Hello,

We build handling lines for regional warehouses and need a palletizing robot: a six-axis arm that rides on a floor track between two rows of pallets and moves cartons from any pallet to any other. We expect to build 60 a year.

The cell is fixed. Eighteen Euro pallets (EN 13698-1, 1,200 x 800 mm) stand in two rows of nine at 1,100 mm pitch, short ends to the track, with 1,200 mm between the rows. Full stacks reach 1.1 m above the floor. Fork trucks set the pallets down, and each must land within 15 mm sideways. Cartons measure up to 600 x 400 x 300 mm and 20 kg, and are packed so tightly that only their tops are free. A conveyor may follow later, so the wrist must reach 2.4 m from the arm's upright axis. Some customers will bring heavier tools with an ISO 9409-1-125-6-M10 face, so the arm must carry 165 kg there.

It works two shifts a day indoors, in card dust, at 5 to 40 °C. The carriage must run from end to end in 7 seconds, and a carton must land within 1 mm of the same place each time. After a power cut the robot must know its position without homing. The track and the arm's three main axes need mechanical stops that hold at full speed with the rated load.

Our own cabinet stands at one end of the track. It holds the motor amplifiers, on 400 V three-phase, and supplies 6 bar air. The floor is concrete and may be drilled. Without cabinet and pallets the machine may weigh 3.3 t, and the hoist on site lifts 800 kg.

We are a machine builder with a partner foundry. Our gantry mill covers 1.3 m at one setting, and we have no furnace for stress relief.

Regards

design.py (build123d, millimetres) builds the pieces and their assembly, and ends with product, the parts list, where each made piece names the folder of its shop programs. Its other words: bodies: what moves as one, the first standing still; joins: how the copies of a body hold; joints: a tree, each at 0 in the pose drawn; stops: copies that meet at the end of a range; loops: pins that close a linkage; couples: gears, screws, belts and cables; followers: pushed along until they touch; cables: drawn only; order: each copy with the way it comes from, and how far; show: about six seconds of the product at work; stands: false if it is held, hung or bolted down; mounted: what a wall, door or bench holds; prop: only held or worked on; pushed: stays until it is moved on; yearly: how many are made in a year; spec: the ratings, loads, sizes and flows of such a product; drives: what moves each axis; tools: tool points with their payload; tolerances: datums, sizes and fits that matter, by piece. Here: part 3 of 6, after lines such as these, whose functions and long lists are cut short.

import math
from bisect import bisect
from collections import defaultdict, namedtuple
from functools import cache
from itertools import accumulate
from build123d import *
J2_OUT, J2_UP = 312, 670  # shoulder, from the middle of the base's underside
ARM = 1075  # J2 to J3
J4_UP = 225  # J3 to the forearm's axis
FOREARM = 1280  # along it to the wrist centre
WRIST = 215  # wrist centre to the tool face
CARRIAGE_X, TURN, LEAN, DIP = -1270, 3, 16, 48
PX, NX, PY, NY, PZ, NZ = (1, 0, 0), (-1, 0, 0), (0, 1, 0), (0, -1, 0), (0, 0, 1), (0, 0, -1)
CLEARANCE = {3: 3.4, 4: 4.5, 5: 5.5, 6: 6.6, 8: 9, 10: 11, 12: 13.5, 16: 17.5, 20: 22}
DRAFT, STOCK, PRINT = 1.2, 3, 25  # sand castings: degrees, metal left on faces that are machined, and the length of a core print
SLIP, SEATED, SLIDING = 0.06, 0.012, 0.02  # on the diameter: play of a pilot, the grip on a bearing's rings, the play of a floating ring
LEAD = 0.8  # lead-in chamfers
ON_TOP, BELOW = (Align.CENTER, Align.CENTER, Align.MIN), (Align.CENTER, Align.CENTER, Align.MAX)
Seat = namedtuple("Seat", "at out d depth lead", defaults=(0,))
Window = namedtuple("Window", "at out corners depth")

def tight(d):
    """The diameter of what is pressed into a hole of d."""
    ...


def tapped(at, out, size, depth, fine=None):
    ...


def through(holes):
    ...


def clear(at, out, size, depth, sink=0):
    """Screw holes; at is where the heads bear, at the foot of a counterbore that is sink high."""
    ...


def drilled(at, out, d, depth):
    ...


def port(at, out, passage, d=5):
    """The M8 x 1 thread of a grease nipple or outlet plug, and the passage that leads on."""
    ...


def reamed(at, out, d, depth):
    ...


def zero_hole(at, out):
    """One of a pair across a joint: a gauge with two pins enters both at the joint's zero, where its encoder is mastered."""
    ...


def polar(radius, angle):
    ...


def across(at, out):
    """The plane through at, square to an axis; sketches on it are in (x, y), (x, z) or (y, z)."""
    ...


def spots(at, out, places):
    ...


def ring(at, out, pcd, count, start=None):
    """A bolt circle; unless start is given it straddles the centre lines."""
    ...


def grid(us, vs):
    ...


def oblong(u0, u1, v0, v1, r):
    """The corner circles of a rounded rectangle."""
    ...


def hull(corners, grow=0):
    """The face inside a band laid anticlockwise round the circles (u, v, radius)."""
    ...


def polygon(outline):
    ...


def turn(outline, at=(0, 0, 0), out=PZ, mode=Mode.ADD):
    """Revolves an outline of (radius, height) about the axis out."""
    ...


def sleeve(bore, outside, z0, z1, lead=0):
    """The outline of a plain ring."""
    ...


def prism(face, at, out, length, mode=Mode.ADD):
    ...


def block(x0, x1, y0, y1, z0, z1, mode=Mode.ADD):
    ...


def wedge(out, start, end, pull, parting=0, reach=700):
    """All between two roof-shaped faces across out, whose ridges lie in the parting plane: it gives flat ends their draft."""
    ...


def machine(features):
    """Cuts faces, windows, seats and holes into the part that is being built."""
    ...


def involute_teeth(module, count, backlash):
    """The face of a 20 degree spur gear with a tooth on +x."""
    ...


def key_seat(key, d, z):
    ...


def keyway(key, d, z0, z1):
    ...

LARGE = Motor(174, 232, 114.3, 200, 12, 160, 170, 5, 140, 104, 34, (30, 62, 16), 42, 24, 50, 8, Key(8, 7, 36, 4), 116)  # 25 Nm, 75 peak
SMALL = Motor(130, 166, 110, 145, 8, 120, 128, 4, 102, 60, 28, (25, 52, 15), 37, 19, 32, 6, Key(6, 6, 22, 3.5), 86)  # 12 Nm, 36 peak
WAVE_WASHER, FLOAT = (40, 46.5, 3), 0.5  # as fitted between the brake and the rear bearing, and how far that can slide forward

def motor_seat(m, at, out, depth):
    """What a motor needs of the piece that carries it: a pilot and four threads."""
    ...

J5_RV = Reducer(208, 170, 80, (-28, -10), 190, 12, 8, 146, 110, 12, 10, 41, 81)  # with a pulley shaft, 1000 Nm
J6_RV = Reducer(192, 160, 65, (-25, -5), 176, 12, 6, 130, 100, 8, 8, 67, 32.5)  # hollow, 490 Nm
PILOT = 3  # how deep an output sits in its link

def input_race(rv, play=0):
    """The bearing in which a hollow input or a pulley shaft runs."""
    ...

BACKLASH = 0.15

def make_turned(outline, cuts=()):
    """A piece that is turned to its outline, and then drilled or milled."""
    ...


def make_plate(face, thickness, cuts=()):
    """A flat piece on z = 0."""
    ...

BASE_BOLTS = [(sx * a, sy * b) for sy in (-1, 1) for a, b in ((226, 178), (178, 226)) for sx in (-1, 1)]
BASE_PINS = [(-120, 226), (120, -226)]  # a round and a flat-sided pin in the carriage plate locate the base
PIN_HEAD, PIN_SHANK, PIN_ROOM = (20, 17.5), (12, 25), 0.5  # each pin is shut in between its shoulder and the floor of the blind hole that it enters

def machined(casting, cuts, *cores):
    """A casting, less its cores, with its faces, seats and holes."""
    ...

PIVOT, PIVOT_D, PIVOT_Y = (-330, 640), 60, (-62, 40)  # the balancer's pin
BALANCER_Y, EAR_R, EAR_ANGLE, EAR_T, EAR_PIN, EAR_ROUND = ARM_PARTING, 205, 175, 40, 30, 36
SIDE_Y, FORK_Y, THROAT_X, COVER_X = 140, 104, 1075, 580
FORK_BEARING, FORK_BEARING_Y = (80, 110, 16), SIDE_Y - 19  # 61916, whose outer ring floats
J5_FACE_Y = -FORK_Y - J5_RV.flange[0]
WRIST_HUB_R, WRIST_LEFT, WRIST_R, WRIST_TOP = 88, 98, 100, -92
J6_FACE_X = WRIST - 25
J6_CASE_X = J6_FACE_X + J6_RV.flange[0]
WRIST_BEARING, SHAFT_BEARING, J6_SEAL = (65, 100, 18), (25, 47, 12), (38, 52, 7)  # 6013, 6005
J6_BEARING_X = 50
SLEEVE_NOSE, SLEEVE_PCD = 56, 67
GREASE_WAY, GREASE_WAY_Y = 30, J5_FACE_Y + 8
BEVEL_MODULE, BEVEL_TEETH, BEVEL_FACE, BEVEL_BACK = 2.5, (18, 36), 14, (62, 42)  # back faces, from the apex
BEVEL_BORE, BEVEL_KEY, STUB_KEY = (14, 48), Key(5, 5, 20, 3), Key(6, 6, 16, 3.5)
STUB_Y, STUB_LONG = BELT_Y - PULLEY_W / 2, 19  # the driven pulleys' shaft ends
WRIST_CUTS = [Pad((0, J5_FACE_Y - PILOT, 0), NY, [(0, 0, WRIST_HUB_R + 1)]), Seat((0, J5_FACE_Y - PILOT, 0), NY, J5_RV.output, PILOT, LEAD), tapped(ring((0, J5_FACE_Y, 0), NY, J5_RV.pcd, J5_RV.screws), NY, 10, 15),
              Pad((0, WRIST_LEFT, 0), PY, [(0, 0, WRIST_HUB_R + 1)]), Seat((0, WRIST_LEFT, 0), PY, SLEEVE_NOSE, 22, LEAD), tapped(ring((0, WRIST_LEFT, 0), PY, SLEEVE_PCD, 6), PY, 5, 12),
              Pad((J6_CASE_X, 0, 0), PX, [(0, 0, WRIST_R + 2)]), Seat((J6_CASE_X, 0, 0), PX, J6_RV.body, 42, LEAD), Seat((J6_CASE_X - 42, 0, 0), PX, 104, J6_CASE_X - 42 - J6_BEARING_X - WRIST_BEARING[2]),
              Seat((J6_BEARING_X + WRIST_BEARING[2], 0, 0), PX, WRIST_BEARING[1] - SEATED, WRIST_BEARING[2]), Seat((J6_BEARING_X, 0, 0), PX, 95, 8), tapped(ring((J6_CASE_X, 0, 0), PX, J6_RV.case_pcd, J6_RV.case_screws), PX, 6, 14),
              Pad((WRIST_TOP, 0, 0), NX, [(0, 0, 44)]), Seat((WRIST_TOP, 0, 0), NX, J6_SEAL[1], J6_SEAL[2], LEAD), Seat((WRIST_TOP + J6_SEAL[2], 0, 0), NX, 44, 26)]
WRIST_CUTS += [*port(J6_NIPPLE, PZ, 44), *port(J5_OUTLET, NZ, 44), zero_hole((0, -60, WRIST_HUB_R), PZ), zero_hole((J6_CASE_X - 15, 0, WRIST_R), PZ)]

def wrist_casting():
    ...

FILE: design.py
def wrist_core():
    end, left = J6_CASE_X + 2 * PRINT, SLEEVE_NOSE / 2 - STOCK
    with BuildPart() as core:
        turn([(0, -62), (34, -62), (50, -40), (50, 42), (44, 42), (44, 70), (49, 74), (49, 126), (77, 126), (77, end), (0, end)], out=PX)
        turn([(0, -end), (30, -end), (30, GREASE_WAY_Y), (GREASE_WAY / 2, GREASE_WAY_Y), (GREASE_WAY / 2, 0), (45, 0), (45, WRIST_LEFT - 20, 5), (left, WRIST_LEFT - 20), (left, end), (0, end)], out=PY)
        add(wedge(PX, -end, J6_CASE_X + PRINT, PZ), mode=Mode.INTERSECT)
        add(wedge(PY, J5_FACE_Y - PRINT, WRIST_LEFT + PRINT, PZ), mode=Mode.INTERSECT)
    return core.part


def make_wrist_housing():
    return machined(wrist_casting(), WRIST_CUTS, wrist_core())


def bevel_front(which):
    """How far a bevel gear's front face lies from the apex."""
    teeth, other = BEVEL_TEETH[which], BEVEL_TEETH[1 - which]
    reach = BEVEL_MODULE * math.hypot(teeth, other) / 2
    return BEVEL_MODULE * (other / 2 + 2.4 * teeth / math.hypot(teeth, other)) * (1 - BEVEL_FACE / reach)


def make_bevel_gear(which):
    """Straight teeth toward the apex at the origin; the axis is z, a tooth lies on +x."""
    teeth, other = BEVEL_TEETH[which], BEVEL_TEETH[1 - which]
    m, cone = BEVEL_MODULE, math.atan2(teeth, other)
    reach, back = m * math.hypot(teeth, other) / 2, m * teeth / 2 / math.cos(cone)
    base, inner = back * math.cos(math.radians(20)), 1 - BEVEL_FACE / reach

    def heel(height, side=0):
        roll = math.acos(min(base / (back + height), 1))
        half = (math.pi * m / 2 - 2 * BACKLASH) / (2 * back) + math.tan(math.radians(20)) - math.radians(20) - math.tan(roll) + roll
        return Vector(*polar(reach * math.sin(cone) + height * math.cos(cone), side * math.degrees(half / math.cos(cone))), reach * math.cos(cone) - height * math.sin(cone))

    heights = (-1.5 * m, -0.6 * m, 0, 0.5 * m, m)
    flank = [heel(h, -1) for h in heights] + [heel(h, 1) for h in heights[::-1]]
    flat = [p * (reach / p.dot(heel(0).normalized())) for p in flank]
    tooth = Solid.make_loft([Wire.make_polygon([p * part for p in flat]) for part in (inner + 0.01, 0.99)], True)
    root, rim, bore = heel(-1.25 * m), heel(-2.4 * m), BEVEL_BORE[which] / 2
    hub = min(rim.X, 18 + 19 * which)
    with BuildPart() as gear:
        turn([(bore, bevel_front(which)), (rim.X * inner, bevel_front(which)), (root.X * inner, root.Z * inner), (root.X, root.Z), (rim.X, rim.Z), (hub, rim.Z + 1), (hub, BEVEL_BACK[which]), (bore, BEVEL_BACK[which])])
        with PolarLocations(0, teeth):
            add(tooth)
        if which == 0:
            keyway(BEVEL_KEY, BEVEL_BORE[0], 20, BEVEL_BACK[0])
    return gear.part


# Along y from the wrist centre: the sleeve that is the wrist's left trunnion and carries the cross shaft
CROSS_BEARING_Y = (66, SIDE_Y - SHAFT_BEARING[2])
TRUNNION_R, SLEEVE_LIP_Y = (FORK_BEARING[0] + SEATED) / 2, FORK_BEARING_Y + FORK_BEARING[2]
SHIELD_R = FORK_BEARING[1] / 2 - 1  # its lip keeps the belt's dust from the fork's bearing
SLEEVE_R = (SHAFT_BEARING[1] - SEATED) / 2
CROSS_SEAL, CROSS_SEAL_Y = (25, 40, 7), CROSS_BEARING_Y[0] + SHAFT_BEARING[2] + 1  # it keeps the wrist's grease from the belt
BEVEL_SLEEVE = [(SLEEVE_R, 64, 0.5), ((SLEEVE_NOSE - SLIP) / 2, 64, LEAD), ((SLEEVE_NOSE - SLIP) / 2, WRIST_LEFT), (TRUNNION_R - 0.5, WRIST_LEFT, LEAD), (TRUNNION_R - 0.5, FORK_BEARING_Y - 3), (TRUNNION_R, FORK_BEARING_Y - 1),
                (TRUNNION_R, SLEEVE_LIP_Y), (44, SLEEVE_LIP_Y), (44, SLEEVE_LIP_Y + FLOAT), (SHIELD_R, SLEEVE_LIP_Y + FLOAT), (SHIELD_R, SIDE_Y, 0.5), (SLEEVE_R, SIDE_Y, 0.5), (SLEEVE_R, CROSS_BEARING_Y[1]),
                (18, CROSS_BEARING_Y[1]), (18, CROSS_SEAL_Y + CROSS_SEAL[2]), (CROSS_SEAL[1] / 2, CROSS_SEAL_Y + CROSS_SEAL[2]), (CROSS_SEAL[1] / 2, CROSS_SEAL_Y - 1, 0.5), (SLEEVE_R, CROSS_SEAL_Y - 1)]
SLEEVE_SCREWS = clear(ring((0, 0, SIDE_Y - 2), PZ, SLEEVE_PCD, 6), PZ, 5, SIDE_Y - 2 - WRIST_LEFT, 2)
BEVEL_NOSE = 34
CROSS_SHAFT = [(0, BEVEL_NOSE + 1), (BEVEL_BORE[0] / 2 - 0.01, BEVEL_NOSE + 1, 0.5), (BEVEL_BORE[0] / 2 - 0.01, BEVEL_BACK[0]), (15, BEVEL_BACK[0]), (15, CROSS_BEARING_Y[0]), ((SHAFT_BEARING[0] + SEATED) / 2, CROSS_BEARING_Y[0]),
               ((SHAFT_BEARING[0] + SEATED) / 2, SIDE_Y + 1), (12.4, SIDE_Y + 2), (12.4, STUB_Y, 0.5), (SMALL.end / 2 - 0.01, STUB_Y), (SMALL.end / 2 - 0.01, STUB_Y + STUB_LONG, 0.5), (0, STUB_Y + STUB_LONG)]
BEVEL_KEY_Y = (BEVEL_NOSE + BEVEL_BACK[0]) / 2 + 1
CROSS_SHAFT_CUTS = [tapped([(0, 0, STUB_Y + STUB_LONG)], PZ, 6, 15), tapped([(0, 0, BEVEL_NOSE + 1)], NZ, 5, 12), key_seat(BEVEL_KEY, BEVEL_BORE[0], BEVEL_KEY_Y), key_seat(STUB_KEY, SMALL.end, STUB_Y + STUB_LONG / 2)]
PULLEY_SPACER = sleeve(25, 31, SIDE_Y, STUB_Y, 0.3)
# Along x: the hollow shaft from the bevel wheel to the J6 reducer, which it drives by two flats
J6_BACK_X, DOG_D, DOG_FLATS, DOG_LONG = J6_FACE_X - J6_RV.long, 54, 50, 20
HOLLOW_SHAFT = [(21, 24, 0.5), (tight(BEVEL_BORE[1]) / 2, 24, 0.5), (tight(BEVEL_BORE[1]) / 2, BEVEL_BACK[1]), (37, BEVEL_BACK[1], 0.5), (37, J6_BEARING_X), ((WRIST_BEARING[0] + SEATED) / 2, J6_BEARING_X),
                ((WRIST_BEARING[0] + SEATED) / 2, J6_BEARING_X + WRIST_BEARING[2] + 2, 0.5), (30, J6_BEARING_X + WRIST_BEARING[2] + 2), (30, J6_BACK_X, 0.5), (DOG_D / 2, J6_BACK_X), (DOG_D / 2, J6_BACK_X + DOG_LONG, 0.5), (21, J6_BACK_X + DOG_LONG, 0.5)]
HOLLOW_SHAFT_CUTS = [Window((side * (DOG_FLATS / 2 + 8), 0, J6_BACK_X + DOG_LONG), PZ, oblong(-8, 8, -24, 24, 7), DOG_LONG) for side in (-1, 1)]


def make_bevel_sleeve():
    return make_turned(BEVEL_SLEEVE, [SLEEVE_SCREWS])


def make_cross_shaft():
    return make_turned(CROSS_SHAFT, CROSS_SHAFT_CUTS)


def make_pulley_spacer():
    return make_turned(PULLEY_SPACER)


def make_hollow_shaft():
    return make_turned(HOLLOW_SHAFT, HOLLOW_SHAFT_CUTS)


def make_j6_input():
    with BuildPart() as part:
        turn(sleeve(42, J6_RV.bore - 1, -J6_RV.long, -10))
        turn(input_race(J6_RV))
        with BuildSketch(Plane.XY.offset(-J6_RV.long)):
            Circle((DOG_D + 0.1) / 2)
            Rectangle(DOG_FLATS + 0.1, DOG_D + 1, mode=Mode.INTERSECT)
        extrude(amount=DOG_LONG + 1, mode=Mode.SUBTRACT)
    return part.part


J5_STUB_Z = -STUB_Y - J5_FACE_Y
J5_STUB_THREAD = tapped([(0, 0, J5_STUB_Z - STUB_LONG)], NZ, 6, 15)


def make_j5_input():
    tip = J5_STUB_Z - STUB_LONG
    return make_turned([(0, tip), (SMALL.end / 2 - 0.01, tip, 0.5), (SMALL.end / 2 - 0.01, J5_STUB_Z), (20, J5_STUB_Z), *input_race(J5_RV), (20, -10), (0, -10)], [J5_STUB_THREAD, key_seat(STUB_KEY, SMALL.end, J5_STUB_Z - STUB_LONG / 2)])


# Tool face: ISO 9409-1-125-6-M10; z = 0 is the reducer's output
TOOL_D, TOOL_PCD, TOOL_PILOT, TOOL_T = 160, 125, 80, WRIST - J6_FACE_X
TOOL_DOWEL = [polar(TOOL_PCD / 2, 30)]
TOOL_FLANGE = [(19, 0, 0.5), (J6_RV.output / 2, 0), (J6_RV.output / 2, -PILOT, LEAD), (TOOL_D / 2, -PILOT, 1), (TOOL_D / 2, TOOL_T, 1), (TOOL_PILOT / 2, TOOL_T, LEAD), (TOOL_PILOT / 2, TOOL_T - 8), (19, TOOL_T - 8, 0.5)]
J6_OUTPUT_SCREWS = clear(ring((0, 0, TOOL_T - 9), PZ, J6_RV.pcd, J6_RV.screws), PZ, 8, TOOL_T - 9, 9)
J6_OUTLET = (0, -TOOL_D / 2, 9)
TOOL_FLANGE_CUTS = [J6_OUTPUT_SCREWS, tapped(ring((0, 0, TOOL_T), PZ, TOOL_PCD, 6, 0), PZ, 10, 16), reamed(spots((0, 0, TOOL_T), PZ, TOOL_DOWEL), PZ, 10, 12),
                    drilled([(0, -30, 0)], NZ, 7, J6_OUTLET[2]), *port(J6_OUTLET, NY, TOOL_D / 2 - 25, 7), zero_hole((0, TOOL_D / 2, TOOL_T / 2), PY)]


def make_tool_flange():
    return make_turned(TOOL_FLANGE, TOOL_FLANGE_CUTS)


# ---------------------------------------------------------------- vacuum gripper: z = 0 is the tool face, z points at the carton
COLUMN_LONG, COLUMN_D, COLUMN_BORE, COLUMN_PCD, COLUMN_FLANGE = 230, 100, 60, 80, 16
COLUMN = [(COLUMN_BORE / 2, -6, 1), ((TOOL_PILOT - SLIP) / 2, -6, LEAD), ((TOOL_PILOT - SLIP) / 2, 0), (TOOL_D / 2 - 5, 0, 0.5), (TOOL_D / 2 - 5, COLUMN_FLANGE, 1), (COLUMN_D / 2, COLUMN_FLANGE), (COLUMN_D / 2, COLUMN_LONG, 1), (COLUMN_BORE / 2, COLUMN_LONG, 1)]
COLUMN_SCREWS = clear(ring((0, 0, COLUMN_FLANGE), PZ, TOOL_PCD, 6, 0), PZ, 10, COLUMN_FLANGE)

COLUMN_WEB = (40, 48)  # the hose and the cable part here, so that the gripper comes off
TOOL_LINES = ((-14, 8, 16), (14, 6, 12))  # air hose and cable: place in the web and the roof, diameter, thread of coupling and gland
COUPLING_HIGH, COUPLING_TAIL = 28, 20
COUPLING_THREADS = [through(tapped([(-u, 0, COLUMN_WEB[0])], NZ, thread, COLUMN_WEB[1] - COLUMN_WEB[0], 1.5)) for u, _, thread in TOOL_LINES]
COLUMN_CUTS = [*COUPLING_THREADS, COLUMN_SCREWS, reamed(spots((0, 0, 0), NZ, TOOL_DOWEL), NZ, 10, COLUMN_FLANGE), tapped(ring((0, 0, COLUMN_LONG), PZ, COLUMN_PCD, 4, 0), PZ, 8, 20)]
GRIPPER = oblong(-88, 88, -195, 120, 34)
GRIPPER_H, GRIPPER_ROOF, GRIPPER_WALL, GRIPPER_EDGE, SUCTION_T, FOAM_T = 45, 8, 17, 14, 4, 20
FOAM_SQUEEZE = 5  # on the carton
TOOL_LONG = COLUMN_LONG + GRIPPER_H + SUCTION_T + FOAM_T - FOAM_SQUEEZE
EXHAUST, EJECTOR_W = (-55, -50), 30
GRIPPER_SCREWS = [*grid((-80, 80), (-155, -37, 80)), (0, -187), (0, 112)]
SUCTION_HOLES = grid((-44, 0, 44), [55 * k - 147.5 for k in range(5)])
FOAM_CELLS = [Window((u, v, FOAM_T), PZ, oblong(-17, 17, -22.5, 22.5, 10), FOAM_T) for u, v in SUCTION_HOLES]  # 1.3 kN at 0.6 bar of vacuum
GASKET_W, GASKET_T, GASKET_SEAT = 4, 3, 2
BODY_SCREWS = clear(ring((0, 0, GRIPPER_ROOF), PZ, COLUMN_PCD, 4, 0), PZ, 8, GRIPPER_ROOF)
SUCTION_SCREWS = drilled(spots((0, 0, SUCTION_T), PZ, GRIPPER_SCREWS), PZ, 4.5, SUCTION_T)
SUCTION_CUTS = [SUCTION_SCREWS, drilled(spots((0, 0, SUCTION_T), PZ, SUCTION_HOLES), PZ, 3, SUCTION_T)]
FOAM_NOTCHES = [Window((u, v, FOAM_T), PZ, [(0, 0, 7), (u / 6, 0, 7) if u else (0, v / 6, 7)], FOAM_T) for u, v in GRIPPER_SCREWS]
EJECTOR_PORT, SILENCER_NECK, EJECTOR_H, EJECTOR_INLET = tapped([(0, 0, 0)], NZ, 20, 16, 1.5), PILOT + GRIPPER_ROOF + 12, 30, -40


def make_gripper_column():
    with BuildPart() as column:
        turn(COLUMN)
        turn(sleeve(0, COLUMN_BORE, *COLUMN_WEB))
        machine(COLUMN_CUTS)
    return column.part


def make_coupling(thread):
    """A bulkhead socket with its plug; z = 0 is its shoulder."""
    r = thread / 2
    return make_turned([(0, -COUPLING_TAIL), (r - 1.5, -COUPLING_TAIL, 0.5), (r - 1.5, -8), (r, -8), (r, 0), (r + 3, 0), (r + 3, 18, 1), (r - 1, 18), (r - 1, COUPLING_HIGH, 1), (0, COUPLING_HIGH)])


def make_suction_plate():
    return make_plate(hull(GRIPPER), SUCTION_T, SUCTION_CUTS)


def make_foam_pad():
    return make_plate(hull(GRIPPER), FOAM_T, FOAM_NOTCHES + FOAM_CELLS)


def make_gasket():
    return make_plate(hull(GRIPPER, GASKET_W - GRIPPER_WALL) - hull(GRIPPER, -GRIPPER_WALL), GASKET_T)


GRIPPER_CUTS = [Window((0, 0, GRIPPER_H), PZ, [(u, v, r - GRIPPER_WALL) for u, v, r in GRIPPER], GRIPPER_H - GRIPPER_ROOF), Window((0, 0, GRIPPER_H), PZ, [(u, v, r - GRIPPER_WALL + GASKET_W) for u, v, r in GRIPPER], GASKET_SEAT),
                Seat((0, 0, -PILOT), NZ, COLUMN_D + 0.2, PILOT, LEAD), BODY_SCREWS, drilled(spots((0, 0, GRIPPER_H), PZ, GRIPPER_SCREWS), PZ, 3.3, 18), drilled([(*EXHAUST, GRIPPER_ROOF)], PZ, 21, GRIPPER_ROOF + PILOT),
                *(through(tapped([(u, 0, 0)], NZ, thread, GRIPPER_ROOF, 1.5)) for u, _, thread in TOOL_LINES)]


def make_gripper_body():
    with BuildPart() as body:
        prism(hull(GRIPPER), (0, 0, -PILOT), PZ, GRIPPER_H + PILOT)
        fillet(body.faces().sort_by(Axis.Z)[0].edges(), GRIPPER_EDGE)
        machine(GRIPPER_CUTS)
    return body.part


def make_ejector():
    """A multi-stage ejector with its valve, inlet filter and a switch that reads absolute pressure, so needs no vent; its exhaust port is the origin."""
    with BuildPart() as ejector:
        prism(hull(oblong(-EJECTOR_W / 2, EJECTOR_W / 2, -60, 25, 4)), (0, 0, 0), PZ, EJECTOR_H)
        machine([EJECTOR_PORT, drilled([(0, EJECTOR_INLET, EJECTOR_H)], PZ, 14, 12)])
    return ejector.part


def make_silencer():
    return make_turned([(0, -SILENCER_NECK), (10, -SILENCER_NECK), (10, 0), (23, 0), (23, 26, 4), (0, 26)])


# ---------------------------------------------------------------- track: origin on the floor at its middle
MODULE, MODULES, GAUGE = 2450, 4, 610
TRACK_END = MODULE * MODULES / 2
BEAM, BEAM_WALL, BEAM_CORNER, BEAM_Z = 80, 6, 12, 85
BEAM_TOP, BETWEEN_BEAMS = BEAM_Z + BEAM, GAUGE - BEAM
CROSS_W, CROSS_WALL, CROSS_X = 45, 6, [540 * k for k in range(-2, 3)]
# A module is stitch welded, side for side, then stress relieved at 600 C and pressed straight within 2. Its seats and shoulders are milled from the solid bars, then ground in one set-up
GROUND, TRUED = 0.3, 5  # what grinding takes off, and the whole stock on a module's seats
BAR_W, BAR_T = 60, 25  # as finished
BAR_LONG = MODULE / 2  # the gantry mills half a module at a time, so each seat bar comes in two lengths
BAR_X = (-BAR_LONG / 2, BAR_LONG / 2)
RAIL_Z = BEAM_TOP + BAR_T
RAIL_W, RAIL_H, RAIL_GRIP, RAIL_PITCH = 45, 38, 21, 105  # size 45 profile rail
RAIL_X = [RAIL_PITCH * (k - 5.5) for k in range(12)]
RAIL_BUTT = (MODULE + BAR_LONG) / 2 - RAIL_PITCH  # each rail bridges a joint of the modules
END_RAIL, MIDDLE_RAIL = (RAIL_BUTT, TRACK_END), (-RAIL_BUTT, RAIL_BUTT)
DATUM_W = 70  # on the rack's side the bar is wider, and the step beside its seat is the rail's shoulder
DATUM_Y = (GAUGE - BAR_W + DATUM_W) / 2
BLOCK_W, BLOCK_H, BLOCK_L, BLOCK_GAP, BLOCK_HOLES = 86, 60, 139, 9.5, grid((-30, 30), (-30, 30))
RACK, RACK_MODULE, RACK_TEETH, RACK_PINION, RACK_Z = 39, 4, 195, 20, 150
RACK_X, RACK_HOLE_Y, RACK_GRIP = [BAR_LONG / 5 * k for k in range(-2, 3)], 14, 28
RACK_PITCH = math.pi * RACK_MODULE
LEDGE_W, LEDGE_T, LEDGE_LIP, LIP_H = 35, 25, 5, 10  # the lip beside its seat is the rack's shoulder
RACK_Y = (GAUGE + BEAM) / 2 + LEDGE_LIP
PINION_Y = RACK_Y + RACK - RACK_MODULE + RACK_MODULE * RACK_PINION / 2
LEDGE_Y = (GAUGE + BEAM + LEDGE_W) / 2
LUG_Y, LUG_W, LUG_T, FOOT_Y = (GAUGE / 2 - 35, 436), 90, 25, 395
TIE_W, TIE_H, TIE_Y, TIE_DOWEL_Y = 30, 40, (-150, 150), (-220, 220)
STOP_T, STOP_H, STOP_Z, STOP_Y = 30, 80, 185, (-16, 16)  # it bears on the beams' ends, below its screws
DUCT_W, DUCT_H, DUCT_WALL, DUCT_Y, DUCT_LONG, DUCT_MOUTH = 60, 30, 2, -230, MODULE - 20, 60


def box_section(wide, high, wall, corner):
    return hull(oblong(-wide / 2, wide / 2, -high / 2, high / 2, corner)) - hull(oblong(-wide / 2, wide / 2, -high / 2, high / 2, corner), -wall)


def flat_section(wide, high):
    return polygon([(-wide / 2, -high / 2), (wide / 2, -high / 2), (wide / 2, high / 2), (-wide / 2, high / 2)])


def channel_section(high, wide, wall):
    """Its back lies on the axis."""
    h = high / 2
    return polygon([(-h, 0), (h, 0), (h, wide), (h - wall, wide), (h - wall, wall), (wall - h, wall), (wall - h, wide), (-h, wide)])


def make_length(section, length, cuts=()):
    """A sawn length of stock along x, with its middle at the origin."""
    with BuildPart() as bar:
        prism(section, (-length / 2, 0, 0), PX, length)
        machine(cuts)
    return bar.part


def make_beam():
    return make_length(box_section(BEAM, BEAM, BEAM_WALL, BEAM_CORNER), MODULE)


def make_cross_member():
    return make_length(channel_section(BEAM, CROSS_W, CROSS_WALL), BETWEEN_BEAMS)


def make_duct():
    """It takes the cabinet's cables to the feed box; its ends are undercut, so that they can leave downward."""
    end, back, high = DUCT_LONG / 2, DUCT_H * math.tan(math.radians(DUCT_MOUTH)), DUCT_H / 2
    with BuildPart() as duct:
        prism(box_section(DUCT_W, DUCT_H, DUCT_WALL, 2 * DUCT_WALL), (-end, 0, 0), PX, DUCT_LONG)
        prism(polygon([(back - end, -high), (end - back, -high), (end, high), (-end, high)]), (0, -DUCT_W, 0), PY, 2 * DUCT_W, Mode.INTERSECT)
    return duct.part


def bar_cuts(rail_y):
    return [through(tapped([(x, rail_y, BAR_T / 2) for x in RAIL_X], PZ, 12, BAR_T)), *(tapped([(way[0] * BAR_LONG / 2, rail_y + y, 0) for y in STOP_Y], way, 12, 24) for way in (PX, NX))]


DATUM_RAIL_Y = GAUGE / 2 - DATUM_Y
# Near each end of the track an angle on the datum bar is the cam of a limit sensor; every bar has the threads for both
CAM_X, CAM_LONG, CAM_W, CAM_H, CAM_T, CAM_Z, CAM_HOLES = BAR_LONG / 2 - 260, 410, 60, 30, 5, RAIL_Z + 7, (-160, 160)
CAM_THREADS = tapped([(end * CAM_X + x, -DATUM_W / 2, 0) for end in (-1, 1) for x in CAM_HOLES], NY, 6, 14)
CAM_SCREWS = clear([(x, CAM_T, CAM_Z - RAIL_Z + BAR_T / 2) for x in CAM_HOLES], PY, 6, CAM_T)
LEDGE_CUTS = [through(tapped([(x, RACK_Y + RACK_HOLE_Y - LEDGE_Y, LEDGE_T / 2) for x in RACK_X], PZ, 10, LEDGE_T))]
TIE_DOWELS = reamed([(y, TIE_W / 2, 0) for y in TIE_DOWEL_Y], PY, 10, TIE_W)  # reamed from the ground seats, so that the modules line up
TIE_HOLES = clear([(y, TIE_W / 2, 0) for y in TIE_Y], PY, 12, TIE_W)
TIE_EARTH = tapped([(0, 0, TIE_H / 2)], PZ, 5, 10)
STOP_HOLES = clear([(side * GAUGE / 2 + y, STOP_T / 2, BEAM_TOP + BAR_T / 2 - STOP_Z) for side in (-1, 1) for y in STOP_Y], PY, 12, STOP_T)


def make_rail_bar():
    return make_length(flat_section(BAR_W, BAR_T), BAR_LONG, bar_cuts(0))


def stepped_section(wide, high, step_at, step):
    """A flat section whose top is raised by step: before step_at, and beyond it."""
    w, h = wide / 2, high / 2
    return polygon([(-w, -h), (w, -h), (w, h + step[1]), (step_at, h + step[1]), (step_at, h + step[0]), (-w, h + step[0])])


def make_datum_bar():
    return make_length(stepped_section(DATUM_W, BAR_T, DATUM_RAIL_Y + RAIL_W / 2, (0, TRUED)), BAR_LONG, [*bar_cuts(DATUM_RAIL_Y), CAM_THREADS])


def make_rack_ledge():
    return make_length(stepped_section(LEDGE_W, LEDGE_T, RACK_Y - LEDGE_Y, (LIP_H, 0)), BAR_LONG, LEDGE_CUTS)


def make_limit_cam():
    """Its corner lies on the axis."""
    return make_length(polygon([(0, 0), (CAM_W, 0), (CAM_W, CAM_T), (CAM_T, CAM_T), (CAM_T, CAM_H), (0, CAM_H)]), CAM_LONG, [CAM_SCREWS])


def make_tie_bar():
    return make_length(flat_section(TIE_W, TIE_H), BETWEEN_BEAMS, [TIE_HOLES, TIE_EARTH, TIE_DOWELS])


def make_stop_bar():
    return make_length(flat_section(STOP_T, STOP_H), GAUGE + BEAM, [STOP_HOLES])


# A hollow spindle levels each lug, and an anchor through it holds the lug down, with up to 5 kN when the arm reaches out to the other side
PAD_D, PAD_T, SPINDLE_D, SPINDLE_HEX, SPINDLE_TOP, ANCHOR_D, ANCHOR_TOP = 80, 20, 24, 14, BEAM_Z + 14, 16, 118
LUG = oblong(-LUG_W / 2, LUG_W / 2, LUG_Y[0] - FOOT_Y, LUG_Y[1] - FOOT_Y, 20)
BRACKET_AT = (34, 21)  # where a bracket of the trough is screwed onto the lug
LUG_CUTS = [through(tapped([(0, 0, LUG_T)], PZ, SPINDLE_D, LUG_T, 1.5)), through(tapped([(*BRACKET_AT, LUG_T)], PZ, 8, LUG_T))]


def make_foot_lug():
    return make_plate(hull(LUG), LUG_T, LUG_CUTS)


def make_levelling_foot():
    return make_turned([(CLEARANCE[ANCHOR_D] / 2, 0), (PAD_D / 2, 0), (PAD_D / 2, PAD_T - 6), (20, PAD_T), (CLEARANCE[ANCHOR_D] / 2, PAD_T)])


def make_foot_spindle():
    with BuildPart() as spindle:
        prism(polygon([polar(30 / math.sqrt(3), 60 * k) for k in range(6)]), (0, 0, PAD_T), PZ, SPINDLE_HEX)
        turn(sleeve(0, SPINDLE_D, PAD_T, SPINDLE_TOP))
        machine([clear([(0, 0, SPINDLE_TOP)], PZ, ANCHOR_D, SPINDLE_TOP - PAD_T)])
    return spindle.part


def make_foot_anchor():
    return make_turned([(0, 0), (ANCHOR_D / 2, 0), (ANCHOR_D / 2, ANCHOR_TOP, 1), (0, ANCHOR_TOP)])


def rail_section(play=0):
    w, waist = RAIL_W / 2 + play, RAIL_W / 2 - 7 + play
    half = [(w, 0, 1), (w, 10 + play), (waist, 16 + play), (waist, 22 - play), (w, 28 - play), (w, 33 + play), (w - 5, RAIL_H + play)]
    return polygon([*half, *((-u, *rest) for u, *rest in half[::-1])])


def rail_screws(ends):
    """The holes of the rail between two places on the track, from its middle; they are drilled to the modules' pattern."""
    places = [(k + 0.5) * BAR_LONG - TRACK_END + x for k in range(2 * MODULES) for x in RAIL_X]
    return clear([(x - sum(ends) / 2, 0, RAIL_GRIP) for x in places if ends[0] < x < ends[1]], PZ, 12, RAIL_GRIP, RAIL_H - RAIL_GRIP)


BLOCK_PORT = tapped([(BLOCK_L / 2, 0, (RAIL_H + BLOCK_H) / 2)], PX, 8, 8, 1)
BLOCK_THREADS = tapped(spots((0, 0, BLOCK_H), PZ, BLOCK_HOLES), PZ, 10, 17)
RACK_SCREWS = clear([(half + x, RACK_HOLE_Y, RACK_GRIP) for half in BAR_X for x in RACK_X], PZ, 10, RACK_GRIP, RACK - RACK_GRIP)


def make_rail(ends):
    return make_length(rail_section(), ends[1] - ends[0], [rail_screws(ends)])


def make_guide_block():
    with BuildPart() as runner:
        block(-BLOCK_L / 2 + 21, BLOCK_L / 2 - 21, -BLOCK_W / 2, BLOCK_W / 2, BLOCK_GAP, BLOCK_H)
        block(-BLOCK_L / 2, BLOCK_L / 2, 1 - BLOCK_W / 2, BLOCK_W / 2 - 1, BLOCK_GAP, BLOCK_H - 1)  # end seals
        prism(rail_section(0.03), (-BLOCK_L / 2, 0, 0), PX, BLOCK_L, Mode.SUBTRACT)
        machine([BLOCK_THREADS, BLOCK_PORT])
    return runner.part


def make_rack():
    """Its back is y = 0, and it ends in the middle of a gap."""
    end, line, lean = RACK_TEETH * RACK_PITCH / 2, RACK - RACK_MODULE, math.tan(math.radians(20))
    flank = [(RACK_PITCH / 4 - BACKLASH / 2 - h * RACK_MODULE * lean, line + h * RACK_MODULE) for h in (-1.25, 1)]
    tooth = [*flank, *((-u, v) for u, v in flank[::-1])]
    teeth = [(end - (k + 0.5) * RACK_PITCH + u, v) for k in range(RACK_TEETH) for u, v in tooth]
    with BuildPart() as rack:
        prism(polygon([(-end, 0), (end, 0), (end, flank[0][1]), *teeth, (-end, flank[0][1])]), (0, 0, 0), PZ, RACK)
        chamfer(rack.edges().filter_by(Axis.X).group_by(Axis.Y)[0], 1)
        machine([RACK_SCREWS._replace(d=12)])
    return rack.part


# ---------------------------------------------------------------- carriage: origin under J1, on its underside
CARRIAGE_ENDS, CARRIAGE_W, CARRIAGE_T = (-320, 430), GAUGE + BLOCK_W, 40 - 2 * GROUND
CARRIAGE_MIDDLE, CARRIAGE_Z = sum(CARRIAGE_ENDS) / 2, RAIL_Z + BLOCK_H
BLOCKS = grid([CARRIAGE_MIDDLE + 300 * k for k in (-1, 0, 1)], (-GAUGE / 2, GAUGE / 2))
BUFFER_LONG, BUFFER_D, BUFFER_STROKE, BUFFER_Y, BUFFER_Z = 246, 48, 75, (-160, 160), -10  # two take a run at full speed and the push of the motor, with 21 kN each
BUFFER_REACH = CARRIAGE_ENDS[1] - CARRIAGE_MIDDLE + BUFFER_STROKE + 5
BUFFER_BAR_T, BUFFER_BAR_H, BUFFER_BAR_LONG, BUFFER_BAR_Y = 50, 70, 380, (-55, 0, 55)
BUFFER_BAR_X = BUFFER_REACH - BUFFER_LONG - BUFFER_BAR_T / 2
TRAVEL = tuple(side * (TRACK_END - BUFFER_REACH) - CARRIAGE_MIDDLE for side in (-1, 1))
DRIVE_X, DRIVE_W, DRIVE_T = CARRIAGE_MIDDLE + 150, 156, 20
DRIVE_BOLTS = grid((DRIVE_X - 50, DRIVE_X + 50), (278, 318))
DRIVE_DOWELS = grid((DRIVE_X - 66, DRIVE_X + 66), (298,))  # reamed through both plates once the pinion's backlash is set
BLOCK_DOWELS = [(x, y - BLOCK_W / 2 - 5) for x, y in BLOCKS if y > 0]  # the blocks on the rack's side lie against these
CARRIAGE_OUTLINE = oblong(*CARRIAGE_ENDS, -CARRIAGE_W / 2, CARRIAGE_W / 2, 15)
BLOCK_SCREWS = clear([(x + u, y + v, CARRIAGE_T - 13) for x, y in BLOCKS for u, v in BLOCK_HOLES], PZ, 10, CARRIAGE_T - 13, 13)
BUFFER_BAR_SCREWS = clear([(CARRIAGE_MIDDLE + side * BUFFER_BAR_X, y, CARRIAGE_T - 17) for side in (-1, 1) for y in BUFFER_BAR_Y], PZ, 16, CARRIAGE_T - 17, 17)
DRIVE_SCREWS = clear(spots((0, 0, CARRIAGE_T - 13), PZ, DRIVE_BOLTS), PZ, 12, CARRIAGE_T - 13, 13)
# Two inductive limit sensors (EN 50041) look down from the plate. Each meets its cam 310 before the buffers touch, and stays over it through their stroke;
# from full speed the carriage stops in 250, with the delay. All other steel passes 45 or more below them
SENSOR_X, SENSOR_Y, SENSOR_W, SENSOR_LONG, SENSOR_GLAND = 300, 230, 40, 118, 20
SENSOR_SCREWS = clear([(45, y, SENSOR_W) for y in (-15, 15)], PZ, 5, SENSOR_W)
SENSOR_THREADS = tapped([(CARRIAGE_MIDDLE + end * (SENSOR_X - x), SENSOR_Y + y, 0) for end in (-1, 1) for x, y, _ in SENSOR_SCREWS.at], NZ, 5, 13)
CARRIAGE_CUTS = [BLOCK_SCREWS, BUFFER_BAR_SCREWS, DRIVE_SCREWS, through(tapped(spots((0, 0, CARRIAGE_T), PZ, BASE_BOLTS), PZ, 20, CARRIAGE_T)), drilled([(CARRIAGE_MIDDLE, 0, CARRIAGE_T)], PZ, 25, CARRIAGE_T),
                 reamed(spots((0, 0, CARRIAGE_T), PZ, DRIVE_DOWELS + BLOCK_DOWELS), PZ, 10, CARRIAGE_T), reamed(spots((0, 0, CARRIAGE_T), PZ, BASE_PINS), PZ, PIN_SHANK[0], CARRIAGE_T), SENSOR_THREADS]
BUFFER_SCREWS = clear([(y, BUFFER_BAR_T / 2, BUFFER_Z) for y in BUFFER_Y], PY, 12, BUFFER_BAR_T)
BUFFER_BAR_CUTS = [BUFFER_SCREWS, tapped([(y, 0, BUFFER_BAR_H / 2) for y in BUFFER_BAR_Y], PZ, 16, 32)]
BUFFER_THREAD = tapped([(0, 0, 0)], NZ, 12, 18)


def make_carriage_plate():
    return make_plate(hull(CARRIAGE_OUTLINE), CARRIAGE_T, CARRIAGE_CUTS)


def make_buffer_bar():
    return make_length(flat_section(BUFFER_BAR_T, BUFFER_BAR_H), BUFFER_BAR_LONG, BUFFER_BAR_CUTS)


def make_limit_sensor():
    """It lies on z = 0; the middle of its sensing face is on the z axis, and its lead leaves along +x."""
    half = SENSOR_W / 2
    with BuildPart() as sensor:
        prism(hull(oblong(-half, SENSOR_LONG - half, -half, half, 3)), (0, 0, 0), PZ, SENSOR_W)
        turn([(0, 0), (11, 0), (11, SENSOR_GLAND, 3), (0, SENSOR_GLAND)], (SENSOR_LONG - half, 0, half), PX)
        machine([SENSOR_SCREWS])
    return sensor.part


def make_buffer():
    """A shock absorber, in one piece with its rod out."""
    body, head = BUFFER_LONG - BUFFER_STROKE - 16, BUFFER_LONG - 16
    return make_turned([(0, 0), (BUFFER_D / 2, 0, 1), (BUFFER_D / 2, body, 2), (8, body), (8, head), (17.5, head), (17.5, BUFFER_LONG, 2), (0, BUFFER_LONG)], [BUFFER_THREAD])


# Planetary gearbox, 140 frame: z is its output shaft, the flange's face is z = 0
GEARBOX, GEARBOX_PILOT, GEARBOX_PCD, GEARBOX_LONG, GEARBOX_RATIO = 140, 130, 165, 190, 8
# The pinion is warmed and drawn onto a spline, DIN 5480 40 x 2 x 18, that is tight on its flanks: 25 MPa in a brake stop of 400 Nm, and no play
GEARBOX_SHAFT, SPLINE_MODULE, SPLINE_TEETH, SPLINE_TOOTH, SPLINE_GRIP = 40, 2, 18, 4.18, 0.02
PINION_SEAT, PINION_FACE = CARRIAGE_Z - RACK_Z - RACK - 1, RACK + 1
GEARBOX_THREADS = [tapped(ring((0, 0, 0), PZ, GEARBOX_PCD, 4), PZ, 10, 18), motor_seat(LARGE, (0, 0, -GEARBOX_LONG), NZ, 20)[1]]
GEARBOX_END = tapped([(0, 0, PINION_SEAT + PINION_FACE - 0.5)], PZ, 16, 32)


def make_gearbox_case():
    back, half, pilot = -GEARBOX_LONG, LARGE.flange / 2, (GEARBOX_PILOT - SLIP) / 2
    with BuildPart() as case:
        prism(hull(oblong(-GEARBOX / 2, GEARBOX / 2, -GEARBOX / 2, GEARBOX / 2, 8)), (0, 0, 0), NZ, 30)
        prism(hull(oblong(-half, half, -half, half, 16)), (0, 0, back), PZ, 30)
        turn([(0, back), (GEARBOX / 2 - 2, back), (GEARBOX / 2 - 2, 0), (pilot, 0), (pilot, 30, 1), (0, 30)])
        turn([(0, back), (26.03, back), (26.03, back + 70), (27.53, back + 70), (27.53, -30), (40.03, -30), (40.03, 10), (27.53, 10), (27.53, 30), (0, 30)], mode=Mode.SUBTRACT)
        machine([GEARBOX_THREADS[0], *motor_seat(LARGE, (0, 0, back), NZ, 20)])
    return case.part


def spline_section(play, thick):
    """The spline, with so much taken off its tips and roots, and so thick at its pitch circle; its flanks are drawn straight."""
    pitch, tip = SPLINE_MODULE * SPLINE_TEETH / 2, GEARBOX_SHAFT / 2 - play
    flank = [(r, (r - pitch) * math.tan(math.radians(30)) - thick / 2) for r in (tip - SPLINE_MODULE, tip)]
    tooth = [*flank, *((u, -v) for u, v in flank[::-1])]
    return polygon([tuple(Vector(p).rotate(Axis.Z, 360 * k / SPLINE_TEETH))[:2] for k in range(SPLINE_TEETH) for p in tooth])


def make_gearbox_output():
    tip, end = GEARBOX_END.at[0][2], GEARBOX_SHAFT / 2 - 0.2
    with BuildPart() as shaft:
        turn([(0, 70.5 - GEARBOX_LONG), (27.5, 70.5 - GEARBOX_LONG), (27.5, -29.95), (40, -29.95), (40, 9.95), (27.5, 9.95), (27.5, PINION_SEAT), (end, PINION_SEAT), (end, tip, 1), (0, tip)])
        prism(hull([(0, 0, GEARBOX_SHAFT)]) - spline_section(0.2, SPLINE_TOOTH + SPLINE_GRIP), (0, 0, PINION_SEAT), PZ, PINION_FACE, Mode.SUBTRACT)
        machine([GEARBOX_END])
    return shaft.part


def make_gearbox_input():
    """It stands on the motor shaft's shoulder."""
    with BuildPart() as hub:
        turn([(LARGE.end / 2, 0, 0.5), (26, 0), (26, 66), (0, 66), (0, LARGE.end_long + 2), (LARGE.end / 2, LARGE.end_long + 2)])
        keyway(LARGE.key, LARGE.end, 0, LARGE.end_long + 2)
    return hub.part


def make_rack_pinion():
    with BuildPart() as pinion:
        prism(involute_teeth(RACK_MODULE, RACK_PINION, BACKLASH), (0, 0, 0), PZ, PINION_FACE)
        prism(spline_section(0, SPLINE_TOOTH), (0, 0, 0), PZ, PINION_FACE, Mode.SUBTRACT)
        machine([Seat((0, 0, 0), NZ, GEARBOX_SHAFT - 2 * SPLINE_MODULE, 2, 1)])
    return pinion.part


# The energy chain is 80 x 32 inside. A shelf and separators divide it into two layers of five cells, each 14.4 x 15, so that every line has a fifth of its diameter or more to spare
CHAIN_Y, CHAIN_W, CHAIN_H, CHAIN_R, CHAIN_PITCH = 488, 96, 44, 125, 56
CHAIN_SIDE, CHAIN_BAR, CHAIN_BAR_W, CHAIN_WALL, CHAIN_CELLS = 8, 6, 16, 2, 5
CELL_PITCH = (CHAIN_W - 2 * CHAIN_SIDE + CHAIN_WALL) / CHAIN_CELLS, (CHAIN_H - 2 * CHAIN_BAR + CHAIN_WALL) / 2
CHAIN_TONGUE, TONGUE_T, END_LINK = 45, 4, CHAIN_H + CHAIN_PITCH
CHAIN_FEED, CHAIN_END = 190, 470  # its fixed end on the track, and its moving end on the carriage
CHAIN_Z = 161  # the middle of its bend
CHAIN_BEND_X = (TRAVEL[1] + CARRIAGE_X) / 2 + CHAIN_END + END_LINK
CHAIN_LONG = TRAVEL[1] + CHAIN_END + 2 * END_LINK - CHAIN_FEED + math.pi * CHAIN_R
CHAIN_BOLTS = [(-CHAIN_TONGUE / 2, y) for y in (-22, 22)]
CHAIN_MOUNT = clear(spots((0, 0, TONGUE_T), PZ, CHAIN_BOLTS), PZ, 6, TONGUE_T)
FELT_TEETH, FELT_FACE, FELT_AXLE_D = 18, 30, 16  # the lubricator oils the rack through a hollow axle and a felt pinion
FELT_Z = RACK_Z + (RACK - FELT_FACE) / 2 - CARRIAGE_Z
OILER_AT, DRIVE_REAR = (DRIVE_X + 126, PINION_Y - RACK_MODULE * (RACK_PINION - FELT_TEETH) / 2), PINION_Y + 82
DRIVE_OUTLINE = [(DRIVE_X - DRIVE_W / 2, 260, 8), (DRIVE_X + DRIVE_W / 2, 260, 8), (DRIVE_X + DRIVE_W / 2, 355), (CHAIN_END, 355, 20), (CHAIN_END, CHAIN_Y + CHAIN_W / 2 + 4, 8), (CHAIN_END - CHAIN_TONGUE - 4, CHAIN_Y + CHAIN_W / 2 + 4, 8),
                 (CHAIN_END - CHAIN_TONGUE - 4, 440, 8), (DRIVE_X + DRIVE_W / 2, 440, 8), (DRIVE_X + DRIVE_W / 2, DRIVE_REAR, 8), (DRIVE_X - DRIVE_W / 2, DRIVE_REAR, 8)]
GEARBOX_SCREWS = clear(ring((DRIVE_X, PINION_Y, 0), NZ, GEARBOX_PCD, 4), NZ, 10, DRIVE_T)
GUARD_SCREWS = (-40, 40)
DRIVE_CUTS = [Seat((DRIVE_X, PINION_Y, DRIVE_T), PZ, GEARBOX_PILOT, DRIVE_T, LEAD), GEARBOX_SCREWS._replace(at=[(x, y, DRIVE_T) for x, y, _ in GEARBOX_SCREWS.at], out=PZ), through(tapped(spots((0, 0, DRIVE_T), PZ, DRIVE_BOLTS), PZ, 12, DRIVE_T)),
              through(tapped(spots((CHAIN_END, CHAIN_Y, DRIVE_T), PZ, CHAIN_BOLTS), PZ, 6, DRIVE_T)), through(tapped([(*OILER_AT, DRIVE_T)], PZ, 12, DRIVE_T, 1)),
              tapped([(DRIVE_X + u, DRIVE_REAR, DRIVE_T / 2) for u in GUARD_SCREWS], PY, 6, 13), reamed(spots((0, 0, DRIVE_T), PZ, DRIVE_DOWELS), PZ, 10, DRIVE_T)]


def make_drive_plate():
    return make_plate(polygon(DRIVE_OUTLINE), DRIVE_T, DRIVE_CUTS)


# The pinion's guard lies on its back: y = 0 is the drive plate's top, and its sides reach along z to the rack and over it
GUARD_T, GUARD_R, GUARD_TAB, GUARD_Y, GUARD_FLOOR, GUARD_STEP, GUARD_REACH = 2, 3, 60, (-118, -22), -125, -56, (117, 150)
GUARD_FLAP = DRIVE_W / 2 - GUARD_T - GUARD_R - 2
GUARD_MOUNT = clear([(u, -DRIVE_T / 2, 0) for u in GUARD_SCREWS], NZ, 6, GUARD_T)


def make_pinion_guard():
    shell = oblong(-DRIVE_W / 2, DRIVE_W / 2, 0, 2 * GUARD_REACH[1], GUARD_R + GUARD_T)
    fold = oblong(GUARD_FLOOR, 0, 0, 2 * GUARD_REACH[0], GUARD_R + GUARD_T)
    with BuildPart() as flap:
        prism(hull(fold) - hull(fold, -GUARD_T), (-GUARD_FLAP, 0, 0), PX, 2 * GUARD_FLAP)
        block(-DRIVE_W, DRIVE_W, 2 * GUARD_FLOOR, GUARD_Y[0], 0, GUARD_REACH[0], Mode.INTERSECT)
    with BuildPart() as guard:
        prism(hull(shell) - hull(shell, -GUARD_T), (0, GUARD_Y[0], 0), PY, GUARD_Y[1] - GUARD_Y[0])
        for top, reach in zip((GUARD_STEP, 0), GUARD_REACH):
            block(-DRIVE_W, DRIVE_W, GUARD_Y[0], top, reach, 3 * GUARD_REACH[1], Mode.SUBTRACT)
        block(-GUARD_TAB, GUARD_TAB, GUARD_Y[1], 0, 0, GUARD_T)
        add(flap.part)
        machine([GUARD_MOUNT])
    return guard.part


# Both screw into one thread of the drive plate, from above and from below; z = 0 is the plate's top
OILER_THREAD = DRIVE_T / 2 - 0.5
OILER = [(0, -OILER_THREAD), (6, -OILER_THREAD), (6, 0), (11, 0), (11, 8), (27, 24), (27, 95, 4), (0, 95)]
FELT_AXLE = [(0, FELT_Z - 0.5), (FELT_AXLE_D / 2, FELT_Z - 0.5, 0.5), (FELT_AXLE_D / 2, FELT_Z + FELT_FACE + 0.5), (12, FELT_Z + FELT_FACE + 0.5), (12, -DRIVE_T), (6, -DRIVE_T), (6, OILER_THREAD - DRIVE_T), (0, OILER_THREAD - DRIVE_T)]
FELT_AXLE_END = tapped([(0, 0, FELT_Z - 0.5)], NZ, 6, 15)
OIL_WAYS = [drilled([(0, 0, 0)], PZ, 4, -FELT_Z - FELT_FACE + 10), drilled([(FELT_AXLE_D / 2, 0, FELT_Z + FELT_FACE - 8)], PX, 3, FELT_AXLE_D)]


def make_felt_pinion():
    return make_plate(involute_teeth(RACK_MODULE, FELT_TEETH, BACKLASH), FELT_FACE, [Seat((0, 0, 0), NZ, FELT_AXLE_D + 0.1, FELT_FACE)])


def make_chain(long):
    """An end link with its tongue, and as many links as lie straight on toward +x; the tongue's back is z = 0."""
    r, room = CHAIN_H / 2, CHAIN_W - 2 * CHAIN_SIDE
    with BuildPart() as chain:
        bars = [r + CHAIN_PITCH * k + (CHAIN_PITCH - CHAIN_BAR_W) / 2 for k in range(int((long - CHAIN_H) / CHAIN_PITCH))]
        with BuildSketch(*(across((x, 0, r), PX) for x in bars)):
            Rectangle(room + CHAIN_SIDE, CHAIN_H)
            with GridLocations(*CELL_PITCH, CHAIN_CELLS, 2):
                Rectangle(CELL_PITCH[0] - CHAIN_WALL, CELL_PITCH[1] - CHAIN_WALL, mode=Mode.SUBTRACT)
        extrude(amount=CHAIN_BAR_W)
        for out in (PY, NY):
            prism(hull([(r, r, r), (long - r, r, r)]), (0, out[1] * room / 2, 0), out, CHAIN_SIDE)
        block(-CHAIN_TONGUE, r, -CHAIN_W / 2, CHAIN_W / 2, 0, TONGUE_T)
        machine([CHAIN_MOUNT])
    return chain.part


# The trough's origin is the middle of its underside. Its walls guide both runs of the chain, and are smooth inside: it hangs on the foot lugs by brackets outside
TROUGH_LONG, TROUGH_W, TROUGH_H, TROUGH_T, TROUGH_R = MODULE - 2, 2 * (CHAIN_Y - LUG_Y[1]), 2 * CHAIN_H + 2, 2, 3
TROUGH_X = 120  # off its module's middle, so that the chain's bend stays in it
TROUGH_Z = CHAIN_Z - CHAIN_R - CHAIN_H / 2 - TROUGH_T
CLINCH_NUT = (11, 4, 8.7, 0.9)  # M6: body, its height, shank, its length
TROUGH_BOLTS = drilled(spots((CHAIN_FEED - MODULE / 2 - TROUGH_X, 0, TROUGH_T), PZ, CHAIN_BOLTS), PZ, CLINCH_NUT[2], TROUGH_T)
FEED_WINDOW, FEED_WINDOW_H, FEED_WINDOW_IN = [MODULE / 2 - TROUGH_X + x for x in (-42, 62)], 41, TROUGH_T + TROUGH_R + 1  # the feed box's cables come in by it
BRACKET_T, BRACKET = 4, oblong(-13, 77, -11, LUG_Y[1] - FOOT_Y - BRACKET_AT[1], 1)
BRACKET_SLOT = Window((0, 0, BRACKET_T), PZ, [(x, 0, CLEARANCE[8] / 2) for x in (-3, 3)], BRACKET_T)
TROUGH_SCREWS = clear([(x + BRACKET_AT[0], FOOT_Y + BRACKET_AT[1], BEAM_Z + BRACKET_T) for x in CROSS_X], PZ, 8, BRACKET_T)


def make_trough():
    half = TROUGH_W / 2
    shell = oblong(-half, half, 0, 2 * TROUGH_H, TROUGH_R + TROUGH_T)
    with BuildPart() as trough:
        prism(hull(shell) - hull(shell, -TROUGH_T), (-TROUGH_LONG / 2, 0, 0), PX, TROUGH_LONG)
        block(-TROUGH_LONG, TROUGH_LONG, -TROUGH_W, TROUGH_W, TROUGH_H, 3 * TROUGH_H, Mode.SUBTRACT)
        block(*FEED_WINDOW, -half, FEED_WINDOW_IN - half, 0, FEED_WINDOW_H, Mode.SUBTRACT)
        machine([TROUGH_BOLTS])
    return trough.part


def make_trough_bracket():
    return make_plate(hull(BRACKET), BRACKET_T, [BRACKET_SLOT])


def make_clinch_nut():
    body, high, shank, sunk = CLINCH_NUT
    return make_turned([(3, -sunk), (shank / 2, -sunk), (shank / 2, 0), (body / 2, 0), (body / 2, high), (3, high)])


GLIDE_W, GLIDE_T, GLIDE_X = 20, 4, CHAIN_FEED - TROUGH_X - 2  # they reach on into the next trough, and up to the chain's fixed end


def make_glide_bar():
    """It carries the chain's upper run where no lower run lies under it."""
    return make_length(flat_section(GLIDE_W, GLIDE_T), TROUGH_LONG)


def make_button_screw(size, length):
    with BuildPart() as screw:
        turn([(0, -length), (size / 2, -length), (size / 2, 0), (0.875 * size, 0), (0.8 * size, 0.25 * size), (0.45 * size, 0.55 * size), (0, 0.55 * size)])
    return screw.part


FEED_FACE, FEED_H, FEED_TAB, FEED_ANCHORS = 120, 80, 10, [(-115, 0), (115, 0)]
# The lines in the chain's cells, none thicker than R / 10: cell from the middle, layer (the outer one is -1), diameter
MOTOR_LINES = [(cell, layer, d) for layer, d in ((-1, 12), (1, 10)) for cell in (-1, 0, 1)]  # J1 to J6
OTHER_LINES = [(2, -1, 12), (2, 1, 10), (-2, -1, 12), (-2, 1, 6)]  # signals, air, and the track motor's power and encoder


def make_feed_box():
    with BuildPart() as feed:
        prism(hull(oblong(-95, 95, -70, FEED_FACE - 25, 8)), (0, 0, 0), PZ, FEED_H)
        prism(hull(oblong(-132, 132, -20, 20, 8)), (0, 0, 0), PZ, FEED_TAB)
        prism(hull(oblong(-48, 48, 12, 52, 8)), (0, FEED_FACE, 0), NY, 26)
        machine([clear(spots((0, 0, FEED_TAB), PZ, FEED_ANCHORS), PZ, 12, FEED_TAB)])
    return feed.part


# ---------------------------------------------------------------- stations
STATION_PITCH, STATIONS, PALLET_Y, FIRST_FULL = 1100, 9, 600, 4
PALLET, BOARD, PALLET_BLOCK = (800, 1200, 144), 22, 145  # EN 13698-1
STACK_TOP, CARTON, CARTON_AT = 1090, (520, 380, 270), (-1005, -1610)
GUIDE_H, GUIDE_W, GUIDE_WALL, GUIDE_SPAN, GUIDE_RETURN, GUIDE_PLAY = 130, 50, 6, 820, 150, 5
GUIDE_ANCHOR, SHIM, STUD = (GUIDE_RETURN - 30, GUIDE_W / 2 + 3), 2, 24
GUIDE_HOLES = [clear([(GUIDE_ANCHOR[0], side * GUIDE_H / 2, GUIDE_ANCHOR[1])], (0, side, 0), 12, GUIDE_WALL) for side in (-1, 1)]


def make_guide_piece(length, mitres, cuts=()):
    """A channel from x = 0, with its back on z = 0 and its mitred ends running out to the flanges' tips."""
    with BuildPart() as guide:
        prism(channel_section(GUIDE_H, GUIDE_W, GUIDE_WALL), (-GUIDE_W, 0, 0), PX, length + 2 * GUIDE_W)
        prism(polygon([(0, 0), (length, 0), (length + GUIDE_W * (mitres - 1), GUIDE_W), (-GUIDE_W, GUIDE_W)]), (0, -GUIDE_H, 0), PY, 2 * GUIDE_H, Mode.INTERSECT)
        machine(cuts)
    return guide.part


def make_guide_rail():
    return make_guide_piece(GUIDE_SPAN, 2)


def make_guide_return():
    return make_guide_piece(GUIDE_RETURN, 1, GUIDE_HOLES)


def make_floor_anchor():
    """Its stud and levelling washer; what lies in the concrete is left off."""
    return make_turned([(0, 0), (18, 0), (18, SHIM), (6, SHIM), (6, STUD, 1), (0, STUD)])


def make_pallet():
    wide, long, high = PALLET
    rows = [(-wide / 2, 100 - wide / 2), (-PALLET_BLOCK / 2, PALLET_BLOCK / 2), (wide / 2 - 100, wide / 2)]
    lines = [(-long / 2, PALLET_BLOCK - long / 2), (-PALLET_BLOCK / 2, PALLET_BLOCK / 2), (long / 2 - PALLET_BLOCK, long / 2)]
    deck = [(0, PALLET_BLOCK), *((side * 163.75, 100) for side in (-1, 1)), *((side * (wide - PALLET_BLOCK) / 2, PALLET_BLOCK) for side in (-1, 1))]
    with BuildPart() as pallet:
        for xs in rows:
            block(*xs, -long / 2, long / 2, 0, BOARD)
            for ys in lines:
                block(*xs, *ys, BOARD, high - 2 * BOARD)
        for ys in lines:
            block(-wide / 2, wide / 2, *ys, high - 2 * BOARD, high - BOARD)
        for x, board in deck:
            block(x - board / 2, x + board / 2, -long / 2, long / 2, high - BOARD, high)
        prism(polygon([(u * wide / 2, v * long / 2, 17) for u, v in ((-1, -1), (1, -1), (1, 1), (-1, 1))]), (0, 0, 0), PZ, high, Mode.INTERSECT)
    return pallet.part


def make_load(wide, long, high):
    with BuildPart() as load:
        Box(wide, long, high, align=ON_TOP)
    return load.part


# ---------------------------------------------------------------- the links' frames
def facing(at, out, x=None):
    """A place whose z points along out."""
    return Location(Plane(at, x_dir=x, z_dir=out))


def spot(frame, at=(0, 0, 0)):
    return [round(v, 3) for v in (frame * Pos(*at)).position]


def aim(frame, way=PZ):
    return [round(v, 6) for v in ((frame * Pos(*way)).position - frame.position).normalized()]


FLOOR = Location()
CARRIAGE = Pos(CARRIAGE_X, 0, CARRIAGE_Z)
BASE = CARRIAGE * Pos(0, 0, CARRIAGE_T)
TURRET = BASE * Rot(0, 0, TURN - 90)

LOWER = TURRET * Pos(J2_OUT, 0, J2_UP) * Rot(0, LEAN, 0)
ELBOW = LOWER * Pos(0, 0, ARM) * Rot(0, DIP - LEAN, 0)
UPPER = ELBOW * Pos(0, 0, J4_UP)
HAND = UPPER * Pos(FOREARM, 0, 0) * Rot(0, 90 - DIP, 0)
TOOL = HAND * facing((WRIST, 0, 0), PX, NY)


def to_ear(lean):
    """From the balancer's pivot to the lower arm's ear."""
    return Vector(J2_OUT - PIVOT[0], J2_UP - PIVOT[1]) + Vector(polar(EAR_R, EAR_ANGLE - lean))


def tool_at(out, up):
    """The angles that bring the tool so much farther out and up, and keep it level."""
    shank, offset = math.hypot(FOREARM, J4_UP), math.degrees(math.atan2(J4_UP, FOREARM))
    x, z, _ = Vector(polar(ARM, 90 - LEAN)) + Vector(polar(shank, offset - DIP)) + Vector(out, up)
    span = math.hypot(x, z)
    lean = 90 - math.degrees(math.atan2(z, x) + math.acos((ARM ** 2 + span ** 2 - shank ** 2) / (2 * ARM * span)))
    elbow_x, elbow_z = polar(ARM, 90 - lean)
    dip = offset - math.degrees(math.atan2(z - elbow_z, x - elbow_x))
    return {"J2": round(lean - LEAN, 2), "J3": round(dip - lean - DIP + LEAN, 2), "J5": round(DIP - dip, 2)}


LIFTED = tool_at(-300, 800)  # the arm lifts its load over the stacks before it turns or travels
BALANCER = TURRET * Pos(PIVOT[0], BALANCER_Y, PIVOT[1]) * Rot(0, -math.degrees(math.atan2(to_ear(LEAN).Y, to_ear(LEAN).X)), 0)
